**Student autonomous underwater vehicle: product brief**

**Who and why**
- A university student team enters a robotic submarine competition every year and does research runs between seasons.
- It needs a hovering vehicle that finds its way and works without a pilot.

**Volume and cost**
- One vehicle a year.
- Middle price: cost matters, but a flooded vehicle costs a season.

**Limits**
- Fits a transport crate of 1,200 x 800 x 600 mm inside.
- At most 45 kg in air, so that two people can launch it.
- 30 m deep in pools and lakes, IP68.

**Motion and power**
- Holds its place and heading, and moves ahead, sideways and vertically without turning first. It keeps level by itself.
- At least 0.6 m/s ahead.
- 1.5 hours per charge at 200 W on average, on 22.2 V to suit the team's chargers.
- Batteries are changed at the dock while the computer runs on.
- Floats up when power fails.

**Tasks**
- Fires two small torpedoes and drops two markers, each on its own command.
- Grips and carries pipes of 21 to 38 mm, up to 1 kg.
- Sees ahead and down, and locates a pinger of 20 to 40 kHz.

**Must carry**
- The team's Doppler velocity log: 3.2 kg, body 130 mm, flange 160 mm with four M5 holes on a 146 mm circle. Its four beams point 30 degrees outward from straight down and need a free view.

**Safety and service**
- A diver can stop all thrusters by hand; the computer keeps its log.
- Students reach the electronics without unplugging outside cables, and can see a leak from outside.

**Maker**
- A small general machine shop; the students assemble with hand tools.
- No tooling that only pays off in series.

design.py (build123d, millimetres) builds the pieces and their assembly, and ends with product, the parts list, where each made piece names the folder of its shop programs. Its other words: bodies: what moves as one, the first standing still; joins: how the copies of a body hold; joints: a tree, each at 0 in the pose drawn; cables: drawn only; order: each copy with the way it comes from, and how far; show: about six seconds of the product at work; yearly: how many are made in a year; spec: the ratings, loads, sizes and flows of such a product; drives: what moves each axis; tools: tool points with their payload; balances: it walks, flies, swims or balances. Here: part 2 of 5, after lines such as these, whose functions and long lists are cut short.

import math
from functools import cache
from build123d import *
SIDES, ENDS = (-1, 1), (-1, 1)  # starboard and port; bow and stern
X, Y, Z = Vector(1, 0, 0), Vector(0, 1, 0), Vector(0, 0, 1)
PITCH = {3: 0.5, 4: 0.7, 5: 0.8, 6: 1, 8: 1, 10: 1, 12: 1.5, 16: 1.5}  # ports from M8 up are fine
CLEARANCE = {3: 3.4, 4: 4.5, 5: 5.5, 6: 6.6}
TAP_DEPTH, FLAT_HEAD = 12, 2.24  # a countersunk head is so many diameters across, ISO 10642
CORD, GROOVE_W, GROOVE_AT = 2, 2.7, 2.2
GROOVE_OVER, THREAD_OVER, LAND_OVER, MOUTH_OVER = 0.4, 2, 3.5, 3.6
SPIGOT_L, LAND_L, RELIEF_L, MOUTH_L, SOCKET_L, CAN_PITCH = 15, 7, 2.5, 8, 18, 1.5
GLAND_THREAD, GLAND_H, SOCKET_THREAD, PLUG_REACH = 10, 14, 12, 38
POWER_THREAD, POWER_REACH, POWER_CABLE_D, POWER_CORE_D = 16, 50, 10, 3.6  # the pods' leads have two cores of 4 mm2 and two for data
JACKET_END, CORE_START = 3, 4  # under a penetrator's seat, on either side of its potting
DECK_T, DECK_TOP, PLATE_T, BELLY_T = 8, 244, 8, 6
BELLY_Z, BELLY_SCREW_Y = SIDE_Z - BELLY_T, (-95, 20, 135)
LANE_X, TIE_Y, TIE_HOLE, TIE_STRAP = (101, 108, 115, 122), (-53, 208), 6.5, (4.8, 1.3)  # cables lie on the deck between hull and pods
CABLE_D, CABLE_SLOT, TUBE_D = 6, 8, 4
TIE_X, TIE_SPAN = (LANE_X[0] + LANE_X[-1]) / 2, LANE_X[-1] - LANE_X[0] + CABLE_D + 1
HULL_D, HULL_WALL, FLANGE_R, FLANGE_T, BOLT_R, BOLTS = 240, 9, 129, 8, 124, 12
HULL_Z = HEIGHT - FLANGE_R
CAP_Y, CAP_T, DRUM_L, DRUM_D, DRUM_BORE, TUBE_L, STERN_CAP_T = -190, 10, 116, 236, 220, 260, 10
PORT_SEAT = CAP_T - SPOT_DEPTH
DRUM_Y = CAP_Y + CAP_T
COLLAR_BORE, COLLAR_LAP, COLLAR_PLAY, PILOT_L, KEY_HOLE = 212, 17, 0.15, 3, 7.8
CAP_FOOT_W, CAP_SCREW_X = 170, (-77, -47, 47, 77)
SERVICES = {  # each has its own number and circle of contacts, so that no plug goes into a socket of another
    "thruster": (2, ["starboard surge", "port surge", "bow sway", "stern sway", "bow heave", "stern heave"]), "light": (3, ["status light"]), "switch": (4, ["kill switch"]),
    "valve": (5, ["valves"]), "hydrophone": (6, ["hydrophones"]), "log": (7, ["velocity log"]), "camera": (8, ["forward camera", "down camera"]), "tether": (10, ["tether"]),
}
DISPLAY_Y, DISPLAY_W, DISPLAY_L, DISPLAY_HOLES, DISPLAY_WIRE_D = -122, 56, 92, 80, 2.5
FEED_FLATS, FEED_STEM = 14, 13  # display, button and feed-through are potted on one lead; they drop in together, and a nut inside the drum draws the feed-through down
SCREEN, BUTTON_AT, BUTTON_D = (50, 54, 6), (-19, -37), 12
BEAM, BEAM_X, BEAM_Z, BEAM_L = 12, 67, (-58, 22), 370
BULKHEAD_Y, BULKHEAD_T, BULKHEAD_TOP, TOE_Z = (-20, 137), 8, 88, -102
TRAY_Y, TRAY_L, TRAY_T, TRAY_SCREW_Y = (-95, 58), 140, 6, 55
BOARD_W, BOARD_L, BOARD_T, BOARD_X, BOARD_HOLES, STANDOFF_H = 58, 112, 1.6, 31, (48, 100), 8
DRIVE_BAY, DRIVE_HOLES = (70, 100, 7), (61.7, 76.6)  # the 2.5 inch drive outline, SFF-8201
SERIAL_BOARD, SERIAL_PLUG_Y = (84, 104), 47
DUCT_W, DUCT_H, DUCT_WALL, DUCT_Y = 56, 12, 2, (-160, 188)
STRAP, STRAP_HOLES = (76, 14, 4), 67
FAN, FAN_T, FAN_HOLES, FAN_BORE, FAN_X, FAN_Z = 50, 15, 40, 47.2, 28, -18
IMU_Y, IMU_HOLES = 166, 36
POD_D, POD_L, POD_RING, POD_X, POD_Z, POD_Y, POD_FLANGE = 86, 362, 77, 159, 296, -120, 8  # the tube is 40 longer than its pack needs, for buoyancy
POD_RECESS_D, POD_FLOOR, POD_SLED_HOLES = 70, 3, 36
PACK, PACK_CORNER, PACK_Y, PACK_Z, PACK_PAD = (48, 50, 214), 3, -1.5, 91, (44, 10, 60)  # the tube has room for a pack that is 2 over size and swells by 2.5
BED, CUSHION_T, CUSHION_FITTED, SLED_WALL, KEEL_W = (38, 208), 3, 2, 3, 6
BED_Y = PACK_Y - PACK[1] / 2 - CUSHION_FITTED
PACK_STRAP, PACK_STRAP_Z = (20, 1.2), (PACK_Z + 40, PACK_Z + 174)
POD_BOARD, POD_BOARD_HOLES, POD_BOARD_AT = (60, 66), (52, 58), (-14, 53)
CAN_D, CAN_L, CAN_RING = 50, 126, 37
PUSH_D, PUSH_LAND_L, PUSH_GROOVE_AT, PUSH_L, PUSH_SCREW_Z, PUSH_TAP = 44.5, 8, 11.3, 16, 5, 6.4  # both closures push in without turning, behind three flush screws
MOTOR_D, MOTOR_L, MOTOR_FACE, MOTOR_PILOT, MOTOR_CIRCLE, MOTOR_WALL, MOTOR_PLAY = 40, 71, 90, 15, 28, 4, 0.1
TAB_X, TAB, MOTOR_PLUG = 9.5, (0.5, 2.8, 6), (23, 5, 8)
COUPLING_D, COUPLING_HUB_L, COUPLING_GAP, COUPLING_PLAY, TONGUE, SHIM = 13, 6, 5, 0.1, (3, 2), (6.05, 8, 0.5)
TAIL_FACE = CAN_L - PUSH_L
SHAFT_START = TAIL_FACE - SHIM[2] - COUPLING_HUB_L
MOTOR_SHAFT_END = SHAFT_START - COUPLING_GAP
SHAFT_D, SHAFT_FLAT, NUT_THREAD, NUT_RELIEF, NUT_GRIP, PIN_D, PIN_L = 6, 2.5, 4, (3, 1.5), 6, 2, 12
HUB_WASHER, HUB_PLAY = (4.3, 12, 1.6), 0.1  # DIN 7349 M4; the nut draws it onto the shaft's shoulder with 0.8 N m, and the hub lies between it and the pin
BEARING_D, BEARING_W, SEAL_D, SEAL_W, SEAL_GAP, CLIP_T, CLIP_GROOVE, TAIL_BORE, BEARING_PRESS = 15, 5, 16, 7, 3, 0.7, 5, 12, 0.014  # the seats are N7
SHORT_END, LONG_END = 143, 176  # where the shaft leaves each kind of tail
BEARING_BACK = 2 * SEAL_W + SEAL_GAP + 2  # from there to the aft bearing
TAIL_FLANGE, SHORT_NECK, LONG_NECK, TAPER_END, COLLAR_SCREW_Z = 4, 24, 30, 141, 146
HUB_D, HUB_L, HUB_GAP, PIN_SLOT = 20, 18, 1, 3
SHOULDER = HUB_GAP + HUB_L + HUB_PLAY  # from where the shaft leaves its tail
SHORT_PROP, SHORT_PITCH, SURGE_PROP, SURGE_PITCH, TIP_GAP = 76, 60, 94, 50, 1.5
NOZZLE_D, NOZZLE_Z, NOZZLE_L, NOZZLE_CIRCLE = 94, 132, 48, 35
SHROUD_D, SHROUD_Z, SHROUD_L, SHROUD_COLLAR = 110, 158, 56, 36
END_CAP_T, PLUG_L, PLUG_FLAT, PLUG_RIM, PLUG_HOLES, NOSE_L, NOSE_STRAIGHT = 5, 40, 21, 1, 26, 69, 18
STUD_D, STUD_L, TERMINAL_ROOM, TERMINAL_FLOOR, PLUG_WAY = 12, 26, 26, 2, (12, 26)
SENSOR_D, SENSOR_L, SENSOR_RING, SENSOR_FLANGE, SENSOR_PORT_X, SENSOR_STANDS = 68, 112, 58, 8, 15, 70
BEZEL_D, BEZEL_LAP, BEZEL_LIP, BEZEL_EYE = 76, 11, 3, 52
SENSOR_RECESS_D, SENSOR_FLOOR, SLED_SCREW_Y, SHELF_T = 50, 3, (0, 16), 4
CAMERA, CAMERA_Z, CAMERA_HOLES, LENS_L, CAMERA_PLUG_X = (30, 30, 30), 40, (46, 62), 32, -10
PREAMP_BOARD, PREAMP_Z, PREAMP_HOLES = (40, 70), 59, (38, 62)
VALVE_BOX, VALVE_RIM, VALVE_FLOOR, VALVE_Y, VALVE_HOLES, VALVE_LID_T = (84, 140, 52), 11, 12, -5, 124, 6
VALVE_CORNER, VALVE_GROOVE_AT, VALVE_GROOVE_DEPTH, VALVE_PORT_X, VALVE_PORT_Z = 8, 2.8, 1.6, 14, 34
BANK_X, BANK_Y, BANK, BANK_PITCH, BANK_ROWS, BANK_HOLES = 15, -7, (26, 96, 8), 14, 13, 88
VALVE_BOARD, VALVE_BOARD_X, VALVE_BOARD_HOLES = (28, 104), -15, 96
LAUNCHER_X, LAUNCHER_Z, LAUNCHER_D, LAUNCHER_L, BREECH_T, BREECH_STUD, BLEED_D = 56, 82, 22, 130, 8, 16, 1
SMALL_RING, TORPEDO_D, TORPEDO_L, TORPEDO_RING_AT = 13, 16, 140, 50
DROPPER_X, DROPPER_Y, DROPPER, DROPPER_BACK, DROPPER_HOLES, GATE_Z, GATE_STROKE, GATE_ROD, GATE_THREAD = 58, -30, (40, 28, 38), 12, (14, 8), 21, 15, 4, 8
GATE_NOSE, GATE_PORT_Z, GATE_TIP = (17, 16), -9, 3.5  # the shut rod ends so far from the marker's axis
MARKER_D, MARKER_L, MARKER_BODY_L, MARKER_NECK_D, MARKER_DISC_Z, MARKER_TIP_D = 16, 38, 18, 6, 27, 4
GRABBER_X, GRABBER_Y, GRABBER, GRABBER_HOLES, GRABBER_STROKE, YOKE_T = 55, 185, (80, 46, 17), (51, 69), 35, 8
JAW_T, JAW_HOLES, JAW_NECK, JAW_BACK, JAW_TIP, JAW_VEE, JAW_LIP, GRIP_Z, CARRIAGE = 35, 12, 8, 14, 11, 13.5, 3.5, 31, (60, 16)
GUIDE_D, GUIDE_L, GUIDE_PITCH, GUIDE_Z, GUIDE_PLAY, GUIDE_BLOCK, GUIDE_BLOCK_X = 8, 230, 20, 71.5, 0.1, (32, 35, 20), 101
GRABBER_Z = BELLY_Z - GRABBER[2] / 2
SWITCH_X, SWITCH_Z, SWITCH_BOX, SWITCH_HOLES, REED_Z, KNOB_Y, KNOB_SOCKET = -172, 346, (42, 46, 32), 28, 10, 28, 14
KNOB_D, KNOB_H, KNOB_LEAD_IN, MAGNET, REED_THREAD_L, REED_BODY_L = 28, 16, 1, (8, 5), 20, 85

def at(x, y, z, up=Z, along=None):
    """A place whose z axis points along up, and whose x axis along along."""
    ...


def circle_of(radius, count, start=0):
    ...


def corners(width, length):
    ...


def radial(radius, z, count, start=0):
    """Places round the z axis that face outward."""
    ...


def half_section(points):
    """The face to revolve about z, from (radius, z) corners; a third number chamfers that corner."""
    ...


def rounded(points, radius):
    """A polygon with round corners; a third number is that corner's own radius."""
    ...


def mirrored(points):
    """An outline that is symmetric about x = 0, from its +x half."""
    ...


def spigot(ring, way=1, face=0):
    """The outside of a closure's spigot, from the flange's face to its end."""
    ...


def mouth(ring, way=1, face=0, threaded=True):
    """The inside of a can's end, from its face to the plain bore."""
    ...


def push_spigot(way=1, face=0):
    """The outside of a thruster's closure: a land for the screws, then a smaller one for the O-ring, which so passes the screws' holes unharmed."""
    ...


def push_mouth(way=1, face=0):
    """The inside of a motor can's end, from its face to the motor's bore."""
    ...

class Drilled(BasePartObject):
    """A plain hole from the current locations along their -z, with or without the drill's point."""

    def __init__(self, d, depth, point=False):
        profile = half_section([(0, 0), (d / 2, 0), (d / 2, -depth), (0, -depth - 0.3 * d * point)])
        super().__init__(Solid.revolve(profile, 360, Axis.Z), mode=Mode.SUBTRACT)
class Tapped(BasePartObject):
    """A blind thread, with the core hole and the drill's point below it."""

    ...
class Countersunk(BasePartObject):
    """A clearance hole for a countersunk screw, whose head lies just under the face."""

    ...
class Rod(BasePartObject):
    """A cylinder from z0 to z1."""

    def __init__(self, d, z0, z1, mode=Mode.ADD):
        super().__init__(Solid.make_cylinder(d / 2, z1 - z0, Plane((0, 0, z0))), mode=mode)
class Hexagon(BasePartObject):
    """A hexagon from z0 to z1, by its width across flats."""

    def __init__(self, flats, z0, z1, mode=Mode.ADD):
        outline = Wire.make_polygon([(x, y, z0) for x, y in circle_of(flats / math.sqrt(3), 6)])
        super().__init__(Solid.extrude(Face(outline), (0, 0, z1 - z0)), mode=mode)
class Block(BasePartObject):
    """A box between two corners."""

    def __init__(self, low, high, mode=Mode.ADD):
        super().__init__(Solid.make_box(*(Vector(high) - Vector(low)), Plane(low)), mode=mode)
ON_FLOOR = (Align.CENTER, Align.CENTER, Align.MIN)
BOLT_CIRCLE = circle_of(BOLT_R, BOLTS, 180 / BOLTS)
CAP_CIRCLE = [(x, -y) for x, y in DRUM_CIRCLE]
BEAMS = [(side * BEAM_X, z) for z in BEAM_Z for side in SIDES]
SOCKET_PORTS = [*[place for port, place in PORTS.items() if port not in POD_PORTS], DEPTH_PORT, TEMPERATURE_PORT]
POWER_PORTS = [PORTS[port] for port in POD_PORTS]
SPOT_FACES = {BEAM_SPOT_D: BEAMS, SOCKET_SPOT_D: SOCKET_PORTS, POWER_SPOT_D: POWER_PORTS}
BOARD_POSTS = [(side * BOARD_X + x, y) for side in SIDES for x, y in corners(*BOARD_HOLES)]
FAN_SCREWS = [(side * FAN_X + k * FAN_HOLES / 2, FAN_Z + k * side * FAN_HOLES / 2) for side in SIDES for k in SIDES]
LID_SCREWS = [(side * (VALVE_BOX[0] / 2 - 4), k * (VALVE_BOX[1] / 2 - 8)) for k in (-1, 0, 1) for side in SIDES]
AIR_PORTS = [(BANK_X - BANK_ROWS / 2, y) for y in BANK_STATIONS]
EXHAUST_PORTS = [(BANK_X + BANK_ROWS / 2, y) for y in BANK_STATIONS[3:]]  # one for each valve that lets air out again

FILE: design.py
@cache
def make_connector_cap():
    """Stands on the deck and carries drum, rack, sockets and, on its ear, the kill switch. Both sides are faced; the dry one, on which the drum's O-ring seals, is z = 0."""
    foot, ear_y = DECK_TOP - HULL_Z, SWITCH_Z + REED_Z - HULL_Z
    ear_x = SWITCH_X - SWITCH_BOX[0] / 2
    with BuildPart() as cap:
        with BuildSketch():
            Circle(FLANGE_R)
            add(rounded(mirrored([(CAP_FOOT_W / 2, foot), (CAP_FOOT_W / 2 + 18, -60)]), 3))
            add(rounded([(ear_x, ear_y - 15), (-100, ear_y - 28), (-100, ear_y + 34), (ear_x, ear_y + 18)], 6))
            with Locations(*CAP_CIRCLE, *[(SWITCH_X + side * SWITCH_HOLES / 2, ear_y) for side in SIDES]):
                Circle(CLEARANCE[4] / 2, mode=Mode.SUBTRACT)
            with Locations(*BOLT_CIRCLE):
                Circle(KEY_HOLE / 2, mode=Mode.SUBTRACT)
            with Locations((SWITCH_X, ear_y)):
                Circle(17 / 2, mode=Mode.SUBTRACT)
                Rectangle(CABLE_SLOT, 24, align=(Align.CENTER, Align.MAX), mode=Mode.SUBTRACT)  # lets the finished cable in
            with Locations(*BEAMS):
                Circle(CLEARANCE[6] / 2, mode=Mode.SUBTRACT)
            with Locations(*SOCKET_PORTS):
                Circle(SOCKET_THREAD / 2, mode=Mode.SUBTRACT)
            with Locations(*POWER_PORTS):
                Circle(POWER_THREAD / 2, mode=Mode.SUBTRACT)
        extrude(amount=CAP_T)
        for d, places in SPOT_FACES.items():
            with Locations(*places):
                Rod(d, PORT_SEAT, CAP_T, mode=Mode.SUBTRACT)
        with Locations(*[at(x, foot, CAP_T / 2, -Y) for x in CAP_SCREW_X]):
            Tapped(5)
    return cap.part


@cache
def make_display_housing():
    """A flooded saddle on the drum for the potted display and start button; its hexagon keeps the feed-through from turning. Its top is z = 0."""
    with BuildPart() as housing:
        with BuildSketch():
            RectangleRounded(DISPLAY_W, DISPLAY_L, 4)
        extrude(amount=-18)
        chamfer(housing.edges().group_by(Axis.Z)[-1], 1)
        with Locations(at(0, 0, -FLANGE_R, Y)):
            Cylinder(DRUM_D / 2, 2 * DISPLAY_L, mode=Mode.SUBTRACT)
        Box(SCREEN[0] + 0.4, SCREEN[1] + 0.4, 2 * SCREEN[2], mode=Mode.SUBTRACT)
        Hexagon(FEED_FLATS + 0.5, -14, 0, mode=Mode.SUBTRACT)
        with Locations(BUTTON_AT):
            Drilled(BUTTON_D + 0.4, SCREEN[2])
        Block((BUTTON_AT[0] - 1.5, BUTTON_AT[1], -SCREEN[2]), (BUTTON_AT[0] + 1.5, -SCREEN[1] / 2, 0), mode=Mode.SUBTRACT)  # the button's leads are laid in from above
        with Locations(*[(0, end * DISPLAY_HOLES / 2) for end in ENDS]):
            CounterBoreHole(CLEARANCE[3] / 2, 3.2, FLANGE_R - DRUM_D / 2 - 8)
    return housing.part


# ---------------------------------------------------------------- rack
@cache
def make_rack_beam():
    """z runs aft from the connector cap."""
    with BuildPart() as beam:
        Box(BEAM, BEAM, BEAM_L, align=ON_FLOOR)
        with Locations(at(0, 0, 0, -Z)):
            Tapped(6, 17)
        with Locations(at(0, 0, BEAM_L)):
            Tapped(4)
        with Locations(*[at(0, 0, y + end * TRAY_SCREW_Y - DRUM_Y, Y) for y in TRAY_Y for end in ENDS]):
            Hole(3 / 2)
        with Locations(*[at(0, 0, y - DRUM_Y, X) for y in BULKHEAD_Y]):
            Hole(CLEARANCE[3] / 2)
    return beam.part


@cache
def make_rack_bulkhead():
    """Spaces the beams and carries the wire duct; y is up from the hull's axis."""
    half, notch, floor = BEAM_X - BEAM / 2, DUCT_W / 2 + 0.2, BULKHEAD_TOP - DUCT_H
    with BuildPart() as bulkhead:
        with BuildSketch():
            add(rounded(mirrored([(14, TOE_Z), (half, BEAM_Z[0] - 12), (half, 72), (STRAP[0] / 2 + 2, BULKHEAD_TOP)]), 3))
            with Locations((0, BULKHEAD_TOP)):
                Rectangle(2 * notch, 2 * DUCT_H, mode=Mode.SUBTRACT)
            add(rounded(mirrored([(half - 8, BEAM_Z[0] + 12), (half - 8, BEAM_Z[1] - 8)]), 5), mode=Mode.SUBTRACT)
            add(rounded(mirrored([(half - 6, BEAM_Z[1] + 10), (half - 6, 66), (20, 66), (10, 58)]), 3), mode=Mode.SUBTRACT)
        extrude(amount=BULKHEAD_T / 2, both=True)
        with Locations(*[at(math.copysign(half, x), z, 0, X * math.copysign(1, x)) for x, z in BEAMS], at(0, floor, 0, Y),
                       *[at(side * STRAP_HOLES / 2, BULKHEAD_TOP, 0, Y) for side in SIDES]):
            Tapped(3, 10)
    return bulkhead.part


@cache
def make_rack_tray():
    with BuildPart() as tray:
        with BuildSketch():
            RectangleRounded(2 * BEAM_X + BEAM, TRAY_L, 4)
            with GridLocations(2 * BOARD_X, 0, 2, 1):
                RectangleRounded(44, 56, 6, mode=Mode.SUBTRACT)
            with Locations(*corners(2 * BEAM_X, 2 * TRAY_SCREW_Y), *corners(*DRIVE_HOLES)):
                Circle(CLEARANCE[3] / 2, mode=Mode.SUBTRACT)
            with Locations(*BOARD_POSTS):
                Circle(3 / 2, mode=Mode.SUBTRACT)
        extrude(amount=TRAY_T)
    return tray.part


@cache
def make_fan_plate():
    with BuildPart() as plate:
        with BuildSketch():
            with Locations((0, FAN_Z)):
                RectangleRounded(2 * BEAM_X + BEAM + 2, BEAM_Z[1] - BEAM_Z[0] + BEAM + 2, 5)
            with Locations(*[(side * FAN_X, FAN_Z) for side in SIDES]):
                Circle(FAN_BORE / 2 - 1, mode=Mode.SUBTRACT)
            with Locations(*BEAMS, *FAN_SCREWS):
                Circle(CLEARANCE[4] / 2, mode=Mode.SUBTRACT)
        extrude(amount=TRAY_T)
    return plate.part


@cache
def make_wire_duct():
    """A channel along the top of the rack, open upward; y is the vehicle's."""
    with BuildPart() as duct:
        Block((-DUCT_W / 2, DUCT_Y[0], 0), (DUCT_W / 2, DUCT_Y[1], DUCT_H))
        Block((DUCT_WALL - DUCT_W / 2, DUCT_Y[0], DUCT_WALL), (DUCT_W / 2 - DUCT_WALL, DUCT_Y[1], DUCT_H), mode=Mode.SUBTRACT)
        with Locations(*[(0, y) for y in BULKHEAD_Y]):
            Hole(CLEARANCE[3] / 2)
        with Locations(*[(side * IMU_HOLES / 2, IMU_Y) for side in SIDES]):
            Hole(CLEARANCE[3] / 2)
    return duct.part


@cache
def make_duct_strap():
    with BuildPart() as strap:
        with BuildSketch():
            RectangleRounded(*STRAP[:2], 3)
            with GridLocations(STRAP_HOLES, 0, 2, 1):
                Circle(CLEARANCE[3] / 2, mode=Mode.SUBTRACT)
        extrude(amount=STRAP[2])
    return strap.part


# ---------------------------------------------------------------- circuit boards
RACK_BOARD_HOLES = corners(*BOARD_HOLES)
POD_BOARD_SCREWS = corners(*POD_BOARD_HOLES)
VALVE_BOARD_SCREWS = [(0, end * VALVE_BOARD_HOLES / 2) for end in ENDS]
PREAMP_BOARD_SCREWS = [(0, PREAMP_Z - z) for z in PREAMP_HOLES]
SERIAL_BOARD_SCREWS = corners(*DRIVE_HOLES)
BOARD_CORNER, BOARD_HOLE_D = 2, 3.2
MERGE_PLUGS = {"starboard pod": (-11, -49), "port pod": (11, -49), "power": (24, 4), "thrusters 1": (-13, 45), "thrusters 2": (0, 45), "thrusters 3": (13, 45), "kill switch": (-25, -4.5),
               "status": (-25, 10), "valves": (24, 30)}
POWER_PLUGS = {"supply": (-10, -49), "velocity log": (10, -49), "computer": (9, 39), "fans": (-9, 50), "12 V": (9, 50), "5 V": (20, 40)}
THRUSTER_PLUGS = {"supply": (0, -49), "motor 1": (-14, -21), "motor 2": (14, -21), "serial": (0, 50)}
SENSOR_PLUGS = {"depth": (-11, -49), "temperature": (11, -49), "panel": (-23, -28), "status light": (23, -28), "serial": (0, 50)}
POD_PLUGS = {"pack": (0, -26), "thermistor": (-15.5, -28), "balance": (-25.5, -13), "socket": (0, 26), "data": (-26, 12), "leak": (24, 12)}
VALVE_PLUGS = {"supply": (0, -38), "solenoids": (0, 38), "leak": (10, 44)}
SERIAL_PLUGS = {  # across the board, and at which end; it hangs with its parts down, so x points to starboard
    "starboard pod": (28, -1), "velocity log": (18, -1), "status": (7, -1), "hydrophones": (-8, -1), "valves": (-21, -1), "port pod": (-31, -1),
    "thrusters 1": (31, 1), "sensors": (19, 1), "computer": (6, 1), "thrusters 3": (-5, 1), "thrusters 2": (-15, 1), "12 V": (-24, 1), "5 V": (-32, 1),
}
PREAMP_PLUGS = {"hull": (-10, 30), "hydrophones": (10, 30)}


def bare_board(width, length, holes):
    with BuildPart() as board:
        with BuildSketch():
            RectangleRounded(width, length, BOARD_CORNER)
            with Locations(*holes):
                Circle(BOARD_HOLE_D / 2, mode=Mode.SUBTRACT)
        extrude(amount=BOARD_T)
    return board.part


@cache
def make_merge_board():
    return bare_board(BOARD_W, BOARD_L, RACK_BOARD_HOLES)


@cache
def make_power_board():
    return bare_board(BOARD_W, BOARD_L, RACK_BOARD_HOLES)


@cache
def make_thruster_board():
    return bare_board(BOARD_W, BOARD_L, RACK_BOARD_HOLES)


@cache
def make_sensor_board():
    return bare_board(BOARD_W, BOARD_L, RACK_BOARD_HOLES)


@cache
def make_serial_board():
    return bare_board(*SERIAL_BOARD, SERIAL_BOARD_SCREWS)


@cache
def make_pod_board():
    return bare_board(*POD_BOARD, POD_BOARD_SCREWS)


@cache
def make_valve_board():
    return bare_board(*VALVE_BOARD, VALVE_BOARD_SCREWS)


@cache
def make_hydrophone_board():
    return bare_board(*PREAMP_BOARD, PREAMP_BOARD_SCREWS)


# ---------------------------------------------------------------- battery pods
@cache
def make_pod_tube():
    with BuildPart() as tube:
        revolve(half_section([(POD_D / 2, 0, 0.5), (POD_D / 2, POD_L, 0.5), *mouth(POD_RING, -1, POD_L), *reversed(mouth(POD_RING))]), Axis.Z)
    return tube.part


@cache
def make_pod_cap():
    """Takes the socket at a pod's front, and the relief valve at its rear."""
    port, recess = POWER_THREAD / 2, POD_RECESS_D / 2
    with BuildPart() as cap:
        revolve(half_section([(port, -POD_FLANGE), (POD_D / 2, -POD_FLANGE, 2), (POD_D / 2, 0), *spigot(POD_RING), (recess, SPIGOT_L, 0.5), (recess, POD_FLOOR), (port, POD_FLOOR)]), Axis.Z)
        with Locations(*[(side * POD_SLED_HOLES / 2, 0, POD_FLOOR) for side in SIDES]):
            Tapped(3, 7)
        with Locations(*[at(0, side * (POD_D / 2 - 10), -POD_FLANGE, -Z) for side in SIDES]):  # for a pin spanner
            Drilled(5.2, 4, point=True)
    return cap.part


@cache
def make_pod_sled():
    """Screwed to the front cap: a shelf for the board, a stop, then an open bed for the pack. Stop and rear foot rest in the tube, and the straps pass through the keel. y is up"""
    (board_y, board_z), d, end, under = POD_BOARD_AT, POD_RING - 0.6, PACK_Z + BED[1], BED_Y - SLED_WALL
    with BuildPart() as sled:
        Rod(d, end - 8, end)
        Block((-d, BED_Y, end - 8), (d, d, end), mode=Mode.SUBTRACT)
        Block((-BED[0] / 2, under, PACK_Z), (BED[0] / 2, BED_Y, end))
        Block((-KEEL_W / 2, 1 - d / 2, PACK_Z), (KEEL_W / 2, under, end))
        with Locations(*[(0, under, z) for z in PACK_STRAP_Z]):
            Box(KEEL_W, PACK_STRAP[1] + 0.8, PACK_STRAP[0] + 2, align=(Align.CENTER, Align.MAX, Align.CENTER), mode=Mode.SUBTRACT)
        with BuildSketch(Plane.XY.offset(PACK_Z)):
            Circle(d / 2)
            add(rounded(mirrored([(PACK[0] / 2 - 2, board_y + 2), (PACK[0] / 2 - 2, PACK_Y + PACK[1] / 2 - 3)]), 3), mode=Mode.SUBTRACT)
        extrude(amount=-SLED_WALL)
        Block((-POD_BOARD[0] / 2, board_y - 8, SPIGOT_L + 1), (POD_BOARD[0] / 2, board_y - 5, PACK_Z))
        Block((-16, board_y - 8, POD_FLOOR), (16, board_y - 5, SPIGOT_L + 1))
        Block((-KEEL_W / 2, under, POD_FLOOR), (KEEL_W / 2, board_y - 5, PACK_Z))
        Rod(POD_RECESS_D - 2, POD_FLOOR, POD_FLOOR + 4)
        Rod(POWER_THREAD + 2, 0, SPIGOT_L, mode=Mode.SUBTRACT)
        with Locations(*[(side * POD_SLED_HOLES / 2, 0, SPIGOT_L) for side in SIDES]):
            Drilled(CLEARANCE[3], SPIGOT_L)
        with Locations(*[at(x, board_y, board_z + z, Y) for x, z in POD_BOARD_SCREWS]):
            Rod(7, -6, 0)
            Drilled(2.3, 9)
    return sled.part


@cache
def make_pack_pad():
    """Squeezed by a tenth, it presses the pack against its stop; the slot keeps the way to the relief valve open"""
    with BuildPart() as pad:
        Rod(PACK_PAD[0], 0, PACK_PAD[2])
        with BuildSketch():
            SlotCenterPoint((PACK_PAD[0] / 2, 0), (0, 0), PACK_PAD[1])
        extrude(amount=PACK_PAD[2], mode=Mode.SUBTRACT)
    return pad.part


@cache
def make_pack_cushion():
    """Glued on the sled's bed, where the straps squeeze it by a third"""
    with BuildPart() as cushion:
        with BuildSketch():
            RectangleRounded(BED[0] - 4, BED[1] - 4, 3)
        extrude(amount=CUSHION_T)
    return cushion.part


# ---------------------------------------------------------------- thrusters
MOTOR_SCREWS = circle_of(MOTOR_CIRCLE / 2, 3, 90)
NOZZLE_SCREWS = circle_of(NOZZLE_CIRCLE / 2, 3, 60)
COLLAR_SCREWS = radial(SHROUD_COLLAR / 2, COLLAR_SCREW_Z, 3, 30)
FRONT_SCREWS, TAIL_SCREWS = (radial(CAN_D / 2, z, 3, 90) for z in (PUSH_SCREW_Z, CAN_L - PUSH_SCREW_Z))
COUPLING_HUBS = [at(0, 0, MOTOR_SHAFT_END, Z, Y), at(0, 0, SHAFT_START, -Z)]
SET_SCREW_SEAT = at(COUPLING_D / 2, 0, -COUPLING_HUB_L / 2, X)


def under(screws):
    """The mouths of a closure's threads, under the can's countersunk holes."""
    return [screw * Pos(0, 0, (PUSH_D - CAN_D) / 2) for screw in screws]


@cache
def make_motor_can():
    """The motor lies in its bore on heat paste, so that the water cools it, and screws to the inner wall."""
    bore, pilot, wall = (MOTOR_D + MOTOR_PLAY) / 2, MOTOR_PILOT / 2, MOTOR_FACE + MOTOR_WALL
    with BuildPart() as can:
        revolve(half_section([(CAN_D / 2, 0, 0.4), (CAN_D / 2, CAN_L, 0.4), *push_mouth(-1, CAN_L), (bore, wall), (pilot, wall), (pilot, MOTOR_FACE), (bore, MOTOR_FACE),
                              *reversed(push_mouth())]), Axis.Z)
        with Locations(*[(x, y, wall) for x, y in MOTOR_SCREWS]):
            Drilled(CLEARANCE[3], MOTOR_WALL)
        with Locations(*FRONT_SCREWS, *TAIL_SCREWS):
            Countersunk(3, 4)
    return can.part


@cache
def make_end_cap():
    """Closes a short thruster; the motor's plug and a loop of its leads lie in the recess."""
    port, recess, floor = GLAND_THREAD / 2, TERMINAL_ROOM / 2, TERMINAL_FLOOR
    with BuildPart() as cap:
        revolve(half_section([(port, -END_CAP_T), (CAN_D / 2, -END_CAP_T, 2), (CAN_D / 2, 0), *push_spigot(), (recess, PUSH_L, 0.5), (recess, floor), (port, floor)]), Axis.Z)
        with Locations(*under(FRONT_SCREWS)):
            Tapped(3, PUSH_TAP)
    return cap.part


@cache
def make_nose_plug():
    """Closes a surge thruster and carries it: its flat, toward -y, has the cable port between two tapped holes."""
    stud, recess, floor, wire = STUD_D / 2, TERMINAL_ROOM / 2, TERMINAL_FLOOR, PLUG_WAY[0] / 2
    relief = stud - 0.75 * PITCH[STUD_D]
    with BuildPart() as plug:
        revolve(half_section([(0, -PLUG_L - STUD_L), (stud, -PLUG_L - STUD_L, 1), (stud, -PLUG_L - RELIEF_L), (relief, -PLUG_L - RELIEF_L), (relief, -PLUG_L), (CAN_D / 2, -PLUG_L, 0.4),
                              (CAN_D / 2, 0), *push_spigot(), (recess, PUSH_L, 0.5), (recess, floor), (wire, floor), (wire, -PLUG_WAY[1]), (0, -PLUG_WAY[1] - 0.6 * wire)]), Axis.Z)
        Block((-CAN_D, -CAN_D, -PLUG_L), (CAN_D, -PLUG_FLAT, -PLUG_RIM), mode=Mode.SUBTRACT)
        with Locations(at(0, -PLUG_FLAT, -PLUG_L / 2, -Y)):
            Tapped(GLAND_THREAD, 10, PLUG_FLAT - 3)
        with Locations(*[at(0, -PLUG_FLAT, (end * PLUG_HOLES - PLUG_L) / 2, -Y) for end in ENDS]):
            Tapped(4, 10)
        with Locations(*under(FRONT_SCREWS)):
            Tapped(3, PUSH_TAP)
    return plug.part


@cache
def make_nose():
    """An ogive with a round tip; its base is z = 0."""
    with BuildPart() as nose:
        with BuildSketch(Plane.XZ):
            with BuildLine():
                side = Polyline((0, NOSE_L), (0, 0), (CAN_D / 2, 0), (CAN_D / 2, NOSE_STRAIGHT))
                flank = TangentArc(side @ 1, (11, NOSE_L - 6), tangent=(0, 1))
                TangentArc((0, NOSE_L), flank @ 1, tangent=(1, 0))
            make_face()
        revolve(axis=Axis.Z)
        with Locations(at(0, 0, 0, -Z)):
            Tapped(STUD_D, STUD_L + 3)
    return nose.part


def tail(end, outside):
    """Pushes into the motor can. It holds a bearing from each side against a land, then two lip seals with a spacer and grease between them."""
    seat, seal, bore = (BEARING_D - BEARING_PRESS) / 2, SEAL_D / 2, TAIL_BORE / 2
    seals, bearing = end - 2 * SEAL_W - SEAL_GAP, end - BEARING_BACK - BEARING_W
    inside = [(seal, end, 0.5), (seal, seals), (seat, seals), (seat, bearing), (bore, bearing), (bore, TAIL_FACE + BEARING_W), (seat, TAIL_FACE + BEARING_W), (seat, TAIL_FACE, 0.3)]
    return half_section([*reversed(push_spigot(-1, CAN_L)), (CAN_D / 2, CAN_L), *outside, *inside])


@cache
def make_short_tail():
    shoulder = CAN_L + TAIL_FLANGE
    with BuildPart() as housing:
        revolve(tail(SHORT_END, [(CAN_D / 2, shoulder, 0.4), (SHORT_NECK / 2, shoulder), (SHORT_NECK / 2, SHORT_END, 0.5)]), Axis.Z)
        with Locations(*[(x, y, shoulder) for x, y in NOZZLE_SCREWS]):
            Tapped(3, 7)
        with Locations(*under(TAIL_SCREWS)):
            Tapped(3, PUSH_TAP)
    return housing.part


@cache
def make_surge_tail():
    with BuildPart() as housing:
        revolve(tail(LONG_END, [(CAN_D / 2, CAN_L + TAIL_FLANGE), (LONG_NECK / 2, TAPER_END), (LONG_NECK / 2, LONG_END, 3)]), Axis.Z)
        with Locations(*[screw * Pos(0, 0, (LONG_NECK - SHROUD_COLLAR) / 2) for screw in COLLAR_SCREWS]):
            Tapped(3, 6, 6.8)
        with Locations(*under(TAIL_SCREWS)):
            Tapped(3, PUSH_TAP)
    return housing.part


def shaft_stations(end):
    """Clip groove, drive pin, shoulder and tip of the shaft that leaves its tail at end."""
    return end - BEARING_BACK, end + HUB_GAP + PIN_SLOT - PIN_D / 2, end + SHOULDER, end + SHOULDER + HUB_WASHER[2] + NUT_GRIP


def propeller_shaft(end):
    groove, pin, shoulder, tip = shaft_stations(end)
    r, root, stud, neck, runout = SHAFT_D / 2, CLIP_GROOVE / 2, NUT_THREAD / 2, NUT_RELIEF[0] / 2, shoulder + NUT_RELIEF[1]
    with BuildPart() as shaft:
        revolve(half_section([(0, SHAFT_START), (r, SHAFT_START, 0.4), (r, groove), (root, groove), (root, groove + CLIP_T + 0.05), (r, groove + CLIP_T + 0.05), (r, shoulder, 0.3),
                              (neck, shoulder), (neck, runout), (stud, runout), (stud, tip, 0.5), (0, tip)]), Axis.Z)
        Block((SHAFT_FLAT, -r, SHAFT_START), (r, r, SHAFT_START + COUPLING_HUB_L), mode=Mode.SUBTRACT)
        with Locations(at(0, 0, pin, X)):
            Hole(PIN_D / 2)
    return shaft.part


@cache
def make_short_shaft():
    return propeller_shaft(SHORT_END)


@cache
def make_surge_shaft():
    return propeller_shaft(LONG_END)


@cache
def make_seal_spacer():
    """Carries the water's push on the outer seal to the inner one and its shoulder"""
    with BuildPart() as spacer:
        Rod(SEAL_D - 0.2, 0, SEAL_GAP)
        Hole(TAIL_BORE / 2)
    return spacer.part


def propeller(d, pitch, hand):
    """Three blades of even pitch; the slot in the hub's front face takes the drive pin."""
    stations = [(HUB_D / 2 - 3, 13, 3.4), (0.26 * d, 0.30 * d, 2.8), (0.39 * d, 0.38 * d, 2.2), (0.51 * d, 0.34 * d, 1.6)]  # radius, chord, thickness
    with BuildPart() as blade:
        for radius, chord, thickness in stations:
            with BuildSketch(Plane.YZ.offset(radius)):
                with Locations((0, HUB_L / 2)):
                    SlotOverall(chord, thickness, rotation=hand * math.degrees(math.atan(pitch / (2 * math.pi * radius))))
        loft()
        Rod(d, -HUB_L, 2 * HUB_L, mode=Mode.INTERSECT)
    with BuildPart() as prop:
        revolve(half_section([(0, 0), (HUB_D / 2, 0, 0.5), (HUB_D / 2, HUB_L, 2), (0, HUB_L)]), Axis.Z)
        with PolarLocations(0, 3):
            add(blade.part)
        Hole(SHAFT_D / 2 + 0.1)
        with BuildSketch(Plane.YZ):
            SlotOverall(2 * PIN_SLOT, PIN_D + 0.2, rotation=90)
        extrude(amount=PIN_L / 2 + 0.3, both=True, mode=Mode.SUBTRACT)
    return prop.part


@cache
def make_short_propeller():
    return propeller(SHORT_PROP, SHORT_PITCH, 1)


@cache
def make_port_propeller():
    return propeller(SURGE_PROP, SURGE_PITCH, 1)


@cache
def make_starboard_propeller():
    return propeller(SURGE_PROP, SURGE_PITCH, -1)


def duct_section(d, throat, start, length):
    """A foil with a round inlet lip, a straight throat and a thin trailing edge."""
    outside, inside, end = d / 2, throat / 2, start + length
    with BuildSketch(Plane.XZ) as foil:
        with BuildLine():
            Polyline((inside, start + 0.3 * length), (inside, end), (inside + 2, end))
            TangentArc((outside, start + 0.3 * length), (inside + 2, end), tangent=(0, 1))
            TangentArc((outside, start + 0.3 * length), (outside - 1.5, start + 1.5), tangent=(0, -1))
            ThreePointArc((outside - 1.5, start + 1.5), (outside - 3, start), (outside - 4.5, start + 1.5))
            TangentArc((inside, start + 0.3 * length), (outside - 4.5, start + 1.5), tangent=(0, -1))
        make_face()
    return foil.sketch


@cache
def make_nozzle():
    """The ring of a short thruster, on three struts from a fairing that screws to the tail."""
    base, top, ring = CAN_L + TAIL_FLANGE, SHORT_END - 0.5, SHORT_PROP / 2 + TIP_GAP + 4
    with BuildPart() as nozzle:
        revolve(duct_section(NOZZLE_D, SHORT_PROP + 2 * TIP_GAP, NOZZLE_Z, NOZZLE_L), Axis.Z)
        revolve(half_section([(SHORT_NECK / 2 + 0.15, base, 0.5), (CAN_D / 2, base), (CAN_D / 2, base + 2), (SHORT_NECK / 2 + 2, top), (SHORT_NECK / 2 + 0.15, top)]), Axis.Z)
        for k in range(3):
            strut = half_section([(SHORT_NECK / 2 + 2.5, base + 1), (CAN_D / 2, base + 1), (ring, NOZZLE_Z + 4), (ring, top + 1), (SHORT_NECK / 2 + 2.5, top - 1)])
            extrude(strut.rotate(Axis.Z, 120 * k), 2, both=True)
        with Locations(*[(x, y, top) for x, y in NOZZLE_SCREWS]):
            Drilled(CLEARANCE[3], top - base)
            Drilled(6.2, top - base - 3)
    return nozzle.part


@cache
def make_shroud():
    """The ring of a surge thruster, on three swept struts from a collar on the shaft tube."""
    bore, collar, ring = LONG_NECK / 2 + 0.15, SHROUD_COLLAR / 2, SURGE_PROP / 2 + TIP_GAP + 3.5
    with BuildPart() as shroud:
        revolve(duct_section(SHROUD_D, SURGE_PROP + 2 * TIP_GAP, SHROUD_Z, SHROUD_L), Axis.Z)
        revolve(half_section([(bore, TAPER_END, 0.5), (collar, TAPER_END, 1), (collar, LONG_END - 6, 1.5), (bore, LONG_END - 6)]), Axis.Z)
        for k in range(3):
            strut = half_section([(collar - 1, TAPER_END + 7), (ring, SHROUD_Z + 3), (ring, LONG_END - 1), (collar - 1, LONG_END - 9)])
            extrude(strut.rotate(Axis.Z, 90 + 120 * k), 1.5, both=True)
        with Locations(*COLLAR_SCREWS):
            Rod(7, -1.5, 0)
            Drilled(CLEARANCE[3], 5)
    return shroud.part


# ---------------------------------------------------------------- camera and hydrophone cans
@cache
def make_sensor_can():
    with BuildPart() as can:
        revolve(half_section([(SENSOR_D / 2, 0, 0.4), (SENSOR_D / 2, SENSOR_L, 1), *mouth(SENSOR_RING, -1, SENSOR_L, threaded=False), *reversed(mouth(SENSOR_RING))]), Axis.Z)
    return can.part


@cache
def make_sensor_cap():
    """A loop of the camera's lead lies in its recess."""
    recess = SENSOR_RECESS_D / 2
    with BuildPart() as cap:
        revolve(half_section([(0, -SENSOR_FLANGE), (SENSOR_D / 2, -SENSOR_FLANGE, 1.5), (SENSOR_D / 2, 0), *spigot(SENSOR_RING), (recess, SPIGOT_L, 0.5), (recess, SENSOR_FLOOR), (0, SENSOR_FLOOR)]), Axis.Z)
        with Locations(*[(side * SENSOR_PORT_X, 0) for side in SIDES]):
            Hole(GLAND_THREAD / 2)
        with Locations(*[(0, y, SENSOR_FLOOR) for y in SLED_SCREW_Y]):
            Tapped(3, 7)
    return cap.part


@cache
def make_window():
    """Seals on its rim, and rests on the step in the can's mouth."""
    rim, groove, side = (SENSOR_RING + LAND_OVER) / 2, (SENSOR_RING + GROOVE_OVER) / 2, (MOUTH_L - GROOVE_W) / 2
    with BuildPart() as window:
        revolve(half_section([(0, 0), (rim, 0, 0.4), (rim, side), (groove, side), (groove, MOUTH_L - side), (rim, MOUTH_L - side), (rim, MOUTH_L, 0.4), (0, MOUTH_L)]), Axis.Z)
    return window.part


@cache
def make_bezel():
    """Screws over the can and keeps the window in; its lip bears on z = 0."""
    with BuildPart() as bezel:
        revolve(half_section([(SENSOR_D / 2, -BEZEL_LAP), (BEZEL_D / 2, -BEZEL_LAP, 0.5), (BEZEL_D / 2, BEZEL_LIP, 1.5), (BEZEL_EYE / 2, BEZEL_LIP, 1), (BEZEL_EYE / 2, 0),
                              (SENSOR_D / 2 + 0.2, 0), (SENSOR_D / 2 + 0.2, -3), (SENSOR_D / 2, -3)]), Axis.Z)
    return bezel.part

@cache
def make_sensor_sled():
    """Screwed to the cap: a shelf for a camera or the hydrophone board"""
    top = -CAMERA[1] / 2
    with BuildPart() as sled:
        Block((-7, top - SHELF_T, SENSOR_FLOOR), (7, SLED_SCREW_Y[1] + 5, SENSOR_FLOOR + SHELF_T))
        Block((-CAMERA[0] / 2, top - SHELF_T, SENSOR_FLOOR), (CAMERA[0] / 2, top, CAMERA_Z + CAMERA[2]))
        with Locations(*[(0, y, 0) for y in SLED_SCREW_Y]):
            Rod(CLEARANCE[3], SENSOR_FLOOR, SENSOR_FLOOR + SHELF_T, mode=Mode.SUBTRACT)
        with Locations(*[at(0, top, z, Y) for z in sorted({*CAMERA_HOLES, *PREAMP_HOLES})]):
            Drilled(CLEARANCE[3], SHELF_T)
    return sled.part


# ---------------------------------------------------------------- air tools
VALVE_ROOM = (VALVE_BOX[0] - 2 * VALVE_RIM, VALVE_BOX[1] - 2 * VALVE_RIM)
VALVE_PORTS = [at(side * VALVE_PORT_X, -VALVE_BOX[1] / 2, VALVE_PORT_Z, -Y) for side in SIDES]
REGULATOR_PORTS = radial(14, 18, 6, 30)  # on the flats of its body
REGULATOR_OUTLET = at(0, -14, 18, -Y)
GRABBER_PORT = at(GRABBER[0], 0, -GRABBER[2] / 2, X)
GATE_PORT = at(0, GATE_NOSE[0] / 2, GATE_PORT_Z, Y)
BANK_SCREWS = [(BANK_X, BANK_Y + end * BANK_HOLES / 2) for end in ENDS]


def lid_line(out):
    """Width, length and corner radius of the outline that lies out beyond the valve box's pocket."""
    return VALVE_ROOM[0] + 2 * out, VALVE_ROOM[1] + 2 * out, VALVE_CORNER + out


@cache
def make_valve_box():
    """The valve bank seals on its floor, over supply, five outlets and three exhausts, so that no air line opens into the dry room."""
    with BuildPart() as box:
        Box(*VALVE_BOX, align=ON_FLOOR)
        with BuildSketch(Plane.XY.offset(VALVE_FLOOR)):
            RectangleRounded(*lid_line(0))
        extrude(amount=VALVE_BOX[2], mode=Mode.SUBTRACT)
        with BuildSketch(Plane.XY.offset(VALVE_BOX[2])):
            RectangleRounded(*lid_line(VALVE_GROOVE_AT + GROOVE_W / 2))
            RectangleRounded(*lid_line(VALVE_GROOVE_AT - GROOVE_W / 2), mode=Mode.SUBTRACT)
        extrude(amount=-VALVE_GROOVE_DEPTH, mode=Mode.SUBTRACT)
        with Locations(*[(x, y, VALVE_BOX[2]) for x, y in LID_SCREWS]):
            Tapped(3, 8)
        with Locations(*[(x, y, VALVE_FLOOR) for x, y in BANK_SCREWS], *[(VALVE_BOARD_X + x, y, VALVE_FLOOR) for x, y in VALVE_BOARD_SCREWS]):
            Tapped(3, 7)
        with Locations(*[at(x, y, 0, -Z) for x, y in AIR_PORTS + EXHAUST_PORTS]):
            Tapped(5, 7, VALVE_FLOOR + 1)
        with Locations(*[at(VALVE_BOX[0] / 2, end * VALVE_HOLES / 2, VALVE_FLOOR / 2, X) for end in ENDS]):
            Drilled(CLEARANCE[5], VALVE_BOX[0])
        with Locations(*VALVE_PORTS):
            Drilled(GLAND_THREAD, VALVE_RIM)
    return box.part


@cache
def make_valve_lid():
    """Faced on both sides, as the O-ring seals on it."""
    with BuildPart() as lid:
        with BuildSketch():
            RectangleRounded(*VALVE_BOX[:2], 2)
            with Locations(*LID_SCREWS):
                Circle(CLEARANCE[3] / 2, mode=Mode.SUBTRACT)
        extrude(amount=VALVE_LID_T)
    return lid.part


@cache
def make_launcher():
    """A barrel whose threaded breech passes through the leg frame; the air comes in through it. The bleed hole lets a torpedo be pushed home."""
    bore, stud = (SMALL_RING + MOUTH_OVER) / 2, STUD_D / 2
    with BuildPart() as barrel:
        revolve(half_section([(0, -BREECH_STUD), (stud, -BREECH_STUD, 1), (stud, 0), (LAUNCHER_D / 2, 0, 0.5), (LAUNCHER_D / 2, LAUNCHER_L, 0.5), (bore, LAUNCHER_L, 1), (bore, BREECH_T),
                              (0, BREECH_T - 0.6 * bore)]), Axis.Z)
        with Locations(at(0, 0, -BREECH_STUD, -Z)):
            Tapped(5, 7, BREECH_STUD + BREECH_T)
        with Locations(at(0, -LAUNCHER_D / 2, BREECH_T + 4, -Y)):
            Drilled(BLEED_D, LAUNCHER_D / 2)
    return barrel.part


@cache
def make_torpedo():
    """Neutral in water, with four fins inside its calibre; the O-ring seals it in the barrel and keeps it there."""
    r, groove = TORPEDO_D / 2, (SMALL_RING + GROOVE_OVER) / 2
    with BuildPart() as torpedo:
        with BuildSketch(Plane.XZ):
            with BuildLine():
                side = Polyline((0, TORPEDO_L), (0, 0), (2.5, 0), (r, TORPEDO_RING_AT - 8), (r, TORPEDO_RING_AT - GROOVE_W / 2), (groove, TORPEDO_RING_AT - GROOVE_W / 2),
                                (groove, TORPEDO_RING_AT + GROOVE_W / 2), (r, TORPEDO_RING_AT + GROOVE_W / 2), (r, TORPEDO_L - 18))
                flank = TangentArc(side @ 1, (4, TORPEDO_L - 2.5), tangent=(0, 1))
                TangentArc((0, TORPEDO_L), flank @ 1, tangent=(1, 0))
            make_face()
        revolve(axis=Axis.Z)
        with PolarLocations(0, 2, angular_range=180):
            Box(TORPEDO_D - 0.2, 1.2, 28, align=ON_FLOOR)
    return torpedo.part


@cache
def make_dropper():
    """The marker hangs in its bore on the rod of the gate cylinder, which comes in from +x. A finger pushes it in from below, with air and power off."""
    with BuildPart() as block:
        Block((-DROPPER_BACK, -DROPPER[1] / 2, 0), (DROPPER[0] - DROPPER_BACK, DROPPER[1] / 2, DROPPER[2]))
        Hole(MARKER_D / 2 + 0.25)
        with Locations(at(DROPPER[0] - DROPPER_BACK, 0, GATE_Z, X)):
            Drilled(GATE_THREAD, DROPPER[0] - DROPPER_BACK)
        with Locations(*[(DROPPER_HOLES[0], end * DROPPER_HOLES[1], DROPPER[2]) for end in ENDS]):
            Tapped(4)
    return block.part


@cache
def make_marker():
    """Nose-heavy, with a tail disc, so that it sinks straight. The disc's cone pushes the sprung gate rod aside, which then snaps in under it."""
    r, neck = MARKER_D / 2, MARKER_NECK_D / 2
    with BuildPart() as marker:
        revolve(half_section([(0, 0), (r, 0, 3), (r, MARKER_BODY_L), (neck, MARKER_BODY_L), (neck, MARKER_DISC_Z), (r, MARKER_DISC_Z), (r, MARKER_DISC_Z + 1),
                              (MARKER_TIP_D / 2, MARKER_L), (0, MARKER_L)]), Axis.Z)
    return marker.part


@cache
def make_jaw():
    """Its carriage runs on the guide rods, which take the grip's moment; a cylinder's yoke pushes it at the origin. x points to the other jaw, y up. The vees close on pipes of 21 to 38 mm."""
    guide, vee = GUIDE_Z - GRABBER_Z, GRIP_Z - GRABBER_Z
    back, top, bottom, toe = JAW_NECK - CARRIAGE[0], guide + CARRIAGE[1] / 2, guide - CARRIAGE[1] / 2, vee - JAW_VEE - JAW_LIP
    outline = [(0, 7), (0, top, 4.5), (back, top), (back, bottom), (-JAW_BACK, bottom, 8), (-JAW_BACK, toe, 10), (JAW_TIP, toe, 1), (JAW_TIP, vee - JAW_VEE, 1), (JAW_TIP - JAW_VEE, vee, 6),
               (JAW_TIP, vee + JAW_VEE, 1), (JAW_TIP, vee + JAW_VEE + JAW_LIP), (JAW_NECK, bottom, 8), (JAW_NECK, 7)]
    with BuildPart() as jaw:
        extrude(rounded(outline, 2), JAW_T / 2, both=True)
        with Locations(*[at(JAW_NECK, 0, end * JAW_HOLES / 2, X) for end in ENDS]):
            Drilled(CLEARANCE[3], JAW_NECK)
        with Locations(*[at(JAW_NECK, guide, end * GUIDE_PITCH / 2, X) for end in ENDS]):
            Drilled(GUIDE_D + GUIDE_PLAY, CARRIAGE[0])
    return jaw.part


@cache
def make_guide_rod():
    with BuildPart() as rod:
        revolve(half_section([(0, 0), (GUIDE_D / 2, 0, 0.5), (GUIDE_D / 2, GUIDE_L, 0.5), (0, GUIDE_L)]), Axis.Z)
    return rod.part


@cache
def make_guide_block():
    """Holds the ends of both guide rods under a grabber cylinder, on that cylinder's screws. It hangs from z = 0, and x points outboard."""
    length, width, height = GUIDE_BLOCK
    with BuildPart() as block:
        Block((0, -width / 2, -height), (length, width / 2, 0))
        with Locations(*[at(0, end * GUIDE_PITCH / 2, GUIDE_Z - BELLY_Z + GRABBER[2], -X) for end in ENDS]):
            Drilled(GUIDE_D + GUIDE_PLAY, GUIDE_L / 2 - GUIDE_BLOCK_X + 0.2, point=True)
        with Locations(*[(GRABBER_X + x - GUIDE_BLOCK_X, 0) for x in GRABBER_HOLES]):
            Hole(CLEARANCE[4] / 2)
    return block.part


# ---------------------------------------------------------------- kill switch
@cache
def make_switch_box():
    """The knob's magnet stands over the tip of the reed switch, which screws in from the face y = 0."""
    socket = (SMALL_RING + MOUTH_OVER) / 2
    with BuildPart() as box:
        Block((-SWITCH_BOX[0] / 2, 0, 0), (SWITCH_BOX[0] / 2, *SWITCH_BOX[1:]))
        with Locations((0, KNOB_Y, SWITCH_BOX[2])):
            CounterSinkHole(socket, socket + KNOB_LEAD_IN, KNOB_SOCKET, counter_sink_angle=90)
        with Locations(at(0, SWITCH_BOX[1], SWITCH_BOX[2] - KNOB_SOCKET + 2, Y)):  # the socket's drain
            Drilled(2.5, SWITCH_BOX[1] - KNOB_Y)
        with Locations(at(0, 0, REED_Z, -Y)):
            Tapped(GLAND_THREAD, REED_THREAD_L + 2, KNOB_Y + 2)
        with Locations(*[at(side * SWITCH_HOLES / 2, 0, REED_Z, -Y) for side in SIDES]):
            Tapped(4)
    return box.part


@cache
def make_kill_knob():
    """A diver pulls it out to stop the thrusters. Its head rests on z = 0."""
    stem, groove, end, ring = (SMALL_RING + LAND_OVER) / 2 - 0.05, (SMALL_RING + GROOVE_OVER) / 2, 0.5 - KNOB_SOCKET, -KNOB_SOCKET / 3
    pocket = MAGNET[0] / 2 + 0.05
    with BuildPart() as knob:
        revolve(half_section([(0, end + MAGNET[1]), (pocket, end + MAGNET[1]), (pocket, end), (stem, end, 1), (stem, ring - GROOVE_W / 2), (groove, ring - GROOVE_W / 2), (groove, ring + GROOVE_W / 2),
                              (stem, ring + GROOVE_W / 2), (stem, 0), (10, 0), (10, 5), (KNOB_D / 2, 8), (KNOB_D / 2, KNOB_H), (0, KNOB_H)]), Axis.Z)
        fillet(knob.edges().sort_by(Axis.Z)[-1], 5)
    return knob.part


# ---------------------------------------------------------------- standard parts
@cache
def make_cap_screw(d, length):
    head, key = {3: (5.5, 2.5), 4: (7, 3), 5: (8.5, 4), 6: (10, 5)}[d]
    with BuildPart() as screw:
        revolve(half_section([(0, -length), (d / 2, -length, 0.12 * d), (d / 2, 0), (head / 2, 0), (head / 2, d, 0.09 * d), (0, d)]), Axis.Z)
        Hexagon(key, 0.45 * d, d, mode=Mode.SUBTRACT)
    return screw.part


@cache
def make_flat_screw(d, length):
    """Countersunk; the top of its head is z = 0."""
    head, key = FLAT_HEAD * d / 2, {3: 2, 4: 2.5}[d]
    with BuildPart() as screw:
        revolve(half_section([(0, -length), (d / 2, -length, 0.12 * d), (d / 2, d / 2 - head), (head, 0), (0, 0)]), Axis.Z)
        Hexagon(key, -0.37 * d, 0, mode=Mode.SUBTRACT)
    return screw.part


@cache
def make_tapping_screw():
    with BuildPart() as screw:
        revolve(half_section([(0, -9.5), (0.3, -9.5), (1.45, -7.2), (1.45, 0), (2.8, 0), (2.8, 2.2, 0.8), (0, 2.2)]), Axis.Z)
        with PolarLocations(0, 2, angular_range=180):
            Block((-1.4, -0.3, 1), (1.4, 0.3, 2.2), mode=Mode.SUBTRACT)
    return screw.part


@cache
def make_set_screw():
    with BuildPart() as screw:
        revolve(half_section([(0, -4), (1.5, -4, 0.36), (1.5, 0), (0, 0)]), Axis.Z)
        Hexagon(1.5, -1.5, 0, mode=Mode.SUBTRACT)
    return screw.part


@cache
def make_dome_nut():
    with BuildPart() as nut:
        Hexagon(7, 0, 3.8)
        Rod(6.6, 3.8, 6.3)
        with Locations((0, 0, 6.3)):
            Sphere(3.3, arc_size1=0, align=ON_FLOOR)
        Rod(NUT_THREAD, 0, NUT_GRIP + 1.5, mode=Mode.SUBTRACT)
    return nut.part


@cache
def make_nut(d, flats, height):
    with BuildPart() as nut:
        Hexagon(flats, 0, height)
        revolve(half_section([(d / 2, 0), (flats / 2, 0), (0.6 * flats, 0.08 * flats), (0.6 * flats, height - 0.08 * flats), (flats / 2, height), (d / 2, height)]), Axis.Z, mode=Mode.INTERSECT)
    return nut.part


@cache
def make_ring(bore, outside, height):
    """A washer, a bonded seal, or one ring of a ball bearing."""
    with BuildPart() as ring:
        Rod(outside, 0, height)
        Hole(bore / 2)
    return ring.part


@cache
def make_o_ring(bore, cord=CORD):
    with BuildPart() as ring:
        Torus((bore + cord) / 2, cord / 2)
    return ring.part


@cache
def make_lid_ring():
    with BuildPart() as ring:
        with BuildSketch() as line:
            RectangleRounded(*lid_line(VALVE_GROOVE_AT))
        path = line.wire()
        sweep(Face(Wire.make_circle(CORD / 2, Plane(path @ 0, z_dir=path % 0))), path)
    return ring.part


@cache
def make_pin():
    with BuildPart() as pin:
        revolve(half_section([(0, 0), (PIN_D / 2, 0, 0.2), (PIN_D / 2, PIN_L, 0.2), (0, PIN_L)]), Axis.Z)
    return pin.part


@cache
def make_e_clip():
    with BuildPart() as clip:
        with BuildSketch():
            Circle(5.5)
            Circle(CLIP_GROOVE / 2, mode=Mode.SUBTRACT)
            Rectangle(6, 4.1, align=(Align.MIN, Align.CENTER), mode=Mode.SUBTRACT)
        extrude(amount=CLIP_T)
    return clip.part


@cache
def make_cable_tie():
    """Drawn closed round the deck and the cables on it; the deck's underside is y = 0."""
    (width, thickness), height = TIE_STRAP, DECK_T + CABLE_D
    with BuildPart() as tie:
        with BuildSketch():
            with Locations((0, height / 2)):
                RectangleRounded(TIE_SPAN + 2 * thickness, height + 2 * thickness, 1 + thickness)
                RectangleRounded(TIE_SPAN, height, 1, mode=Mode.SUBTRACT)
        extrude(amount=width / 2, both=True)
        Block((0, -5.6, -4), (8, 0, 4))
    return tie.part


@cache
def make_pack_strap():
    """Drawn tight round pack and bed; it stretches as the pack swells."""
    (width, thickness), half, low = PACK_STRAP, PACK[0] / 2, PACK_Y - PACK[1] / 2
    with BuildSketch() as inside:
        Polygon(*mirrored([(BED[0] / 2, BED_Y - SLED_WALL), (half, low + 1), (half, low + PACK[1])]), align=None)
        fillet(inside.vertices().group_by(Axis.Y)[-1], PACK_CORNER)
    with BuildPart() as strap:
        with BuildSketch():
            offset(inside.sketch, thickness)
            add(inside.sketch, mode=Mode.SUBTRACT)
        extrude(amount=width / 2, both=True)
    return strap.part


@cache
def make_magnet():
    with BuildPart() as magnet:
        Rod(MAGNET[0], 0, MAGNET[1])
    return magnet.part


@cache
def make_standoff():
    with BuildPart() as standoff:
        Hexagon(5.5, 0, STANDOFF_H)
        Rod(3, -6, 0)
        Rod(3, 2, STANDOFF_H, mode=Mode.SUBTRACT)
    return standoff.part


@cache
def make_shaft_seal():
    """The open side with the garter spring is +z."""
    r, h, w = SHAFT_D / 2, (SEAL_D - SHAFT_D) / 2, SEAL_W
    case = [(0.93, 0), (1, 0.1), (1, 0.9), (0.93, 1), (0.76, 1), (0.72, 0.95), (0.72, 0.28)]
    lip = [(0.3, 0.28), (0.25, 0.42), (0.3, 0.56), (0.3, 0.76), (0.36, 0.8), (0.36, 0.88), (0.3, 0.95), (0.23, 0.95), (0, 0.72), (0.205, 0.28), (0.22, 0)]
    with BuildPart() as seal:
        revolve(half_section([(r + a * h, b * w) for a, b in case] + [(r + a * w, b * w) for a, b in lip]), Axis.Z)
    return seal.part


# ---------------------------------------------------------------- bought units
@cache
def make_motor_case():
    """Its mounting face is z = 0."""
    with BuildPart() as case:
        Rod(MOTOR_D, -MOTOR_L, 0)
        Rod(MOTOR_PILOT, 0, 2)
        Rod(28, 6 - MOTOR_L, -8, mode=Mode.SUBTRACT)
        Rod(SHAFT_D + 0.06, 2 - MOTOR_L, 2, mode=Mode.SUBTRACT)
        with Locations(*MOTOR_SCREWS):
            Drilled(3, 6)
        with Locations(*[(side * TAB_X, 0, -MOTOR_L - TAB[2]) for side in SIDES]):
            Box(*TAB, align=ON_FLOOR)
    return case.part


@cache
def make_motor_rotor():
    tip = MOTOR_SHAFT_END - MOTOR_FACE
    with BuildPart() as rotor:
        Rod(SHAFT_D, 2.1 - MOTOR_L, tip)
        Rod(27, 16 - MOTOR_L, -8.1)
        Rod(14, 6.1 - MOTOR_L, 16 - MOTOR_L)
        Block((-SHAFT_D, SHAFT_FLAT, tip - COUPLING_HUB_L), (SHAFT_D, SHAFT_D, tip), mode=Mode.SUBTRACT)
    return rotor.part


@cache
def make_motor_plug():
    """Pushed onto the motor's tabs up to z = 0; the leads leave it sideways."""
    with BuildPart() as plug:
        Box(*MOTOR_PLUG, align=(Align.CENTER, Align.CENTER, Align.MAX))
        with Locations(*[(side * TAB_X, 0, -TAB[2]) for side in SIDES]):
            Box(*TAB, align=ON_FLOOR, mode=Mode.SUBTRACT)
    return plug.part


@cache
def make_coupling_hub():
    """One hub of an Oldham coupling; its tongue stands on z = 0."""
    with BuildPart() as hub:
        Block((-COUPLING_D, -TONGUE[0] / 2, 0), (COUPLING_D, TONGUE[0] / 2, TONGUE[1]))
        chamfer(hub.edges().filter_by(Axis.X).group_by(Axis.Z)[-1], 0.4)
        Rod(COUPLING_D, 0, TONGUE[1], mode=Mode.INTERSECT)
        Rod(COUPLING_D, -COUPLING_HUB_L, 0)
        Hole(SHAFT_D / 2 + 0.01)
        with Locations(SET_SCREW_SEAT):
            Drilled(3, COUPLING_D / 2)
    return hub.part


@cache
def make_coupling_disc():
    """Its slots cross, so that it slides on one tongue while the other slides in it."""
    half = COUPLING_GAP / 2 - COUPLING_PLAY
    with BuildPart() as disc:
        Rod(COUPLING_D, -half, half)
        with Locations((0, 0, half)):
            Box(COUPLING_D + 2, TONGUE[0] + 0.04, 2 * TONGUE[1], mode=Mode.SUBTRACT)
        with Locations((0, 0, -half)):
            Box(TONGUE[0] + 0.04, COUPLING_D + 2, 2 * TONGUE[1], mode=Mode.SUBTRACT)
    return disc.part


def port_fitting(d, flats, bore=0):
    """The threaded stub and hexagon of a fitting that seals on z = 0 with its own O-ring."""
    with BuildPart() as fitting:
        Rod(d, -8, 0)
        Hexagon(flats, 0, 6)
        if bore:
            Hole(bore / 2)
    return fitting.part


@cache
def make_penetrator():
    with BuildPart() as gland:
        add(port_fitting(GLAND_THREAD, 14))
        revolve(half_section([(0, 6), (6, 6), (5, GLAND_H), (0, GLAND_H)]), Axis.Z)
        Rod(6.4, -JACKET_END, GLAND_H, mode=Mode.SUBTRACT)
        Rod(6.4, -8, -CORE_START, mode=Mode.SUBTRACT)
    return gland.part


@cache
def make_vent_plug():
    with BuildPart() as plug:
        Rod(GLAND_THREAD, -7, 0)
        revolve(half_section([(0, 0), (8, 0), (8, 5, 1), (0, 5)]), Axis.Z)
        Hexagon(5, 1.5, 5, mode=Mode.SUBTRACT)
    return plug.part


@cache
def make_feed_through():
    with BuildPart() as gland:
        Rod(GLAND_THREAD, -FEED_STEM, 0)
        Hexagon(FEED_FLATS, 0, 4)
        Hole(DISPLAY_WIRE_D / 2 + 0.05)
    return gland.part


@cache
def make_relief_valve(d):
    with BuildPart() as valve:
        add(port_fitting(d, d + 5))
        revolve(half_section([(0, 6), (d / 2, 6), (d / 2, 9, 1), (0, 9)]), Axis.Z)
    return valve.part


@cache
def make_exhaust_valve():
    with BuildPart() as valve:
        Rod(5, -4, 0)
        Hexagon(10, 0, 4)
        revolve(half_section([(0, 4), (4.5, 4), (4.5, 14, 1), (0, 14)]), Axis.Z)
        Rod(2.5, -4, 8, mode=Mode.SUBTRACT)
    return valve.part


def contacts(service):
    count = SERVICES[service][0]
    return circle_of(2 + 0.2 * count, count)


@cache
def make_socket(service):
    with BuildPart() as socket:
        add(port_fitting(SOCKET_THREAD, 19))
        Rod(15, 6, 16)
        Rod(11, 16, 22)
        Rod(6.4, -8, 4, mode=Mode.SUBTRACT)
        with Locations(*contacts(service)):
            Rod(1.2, 16.5, 22, mode=Mode.SUBTRACT)
    return socket.part
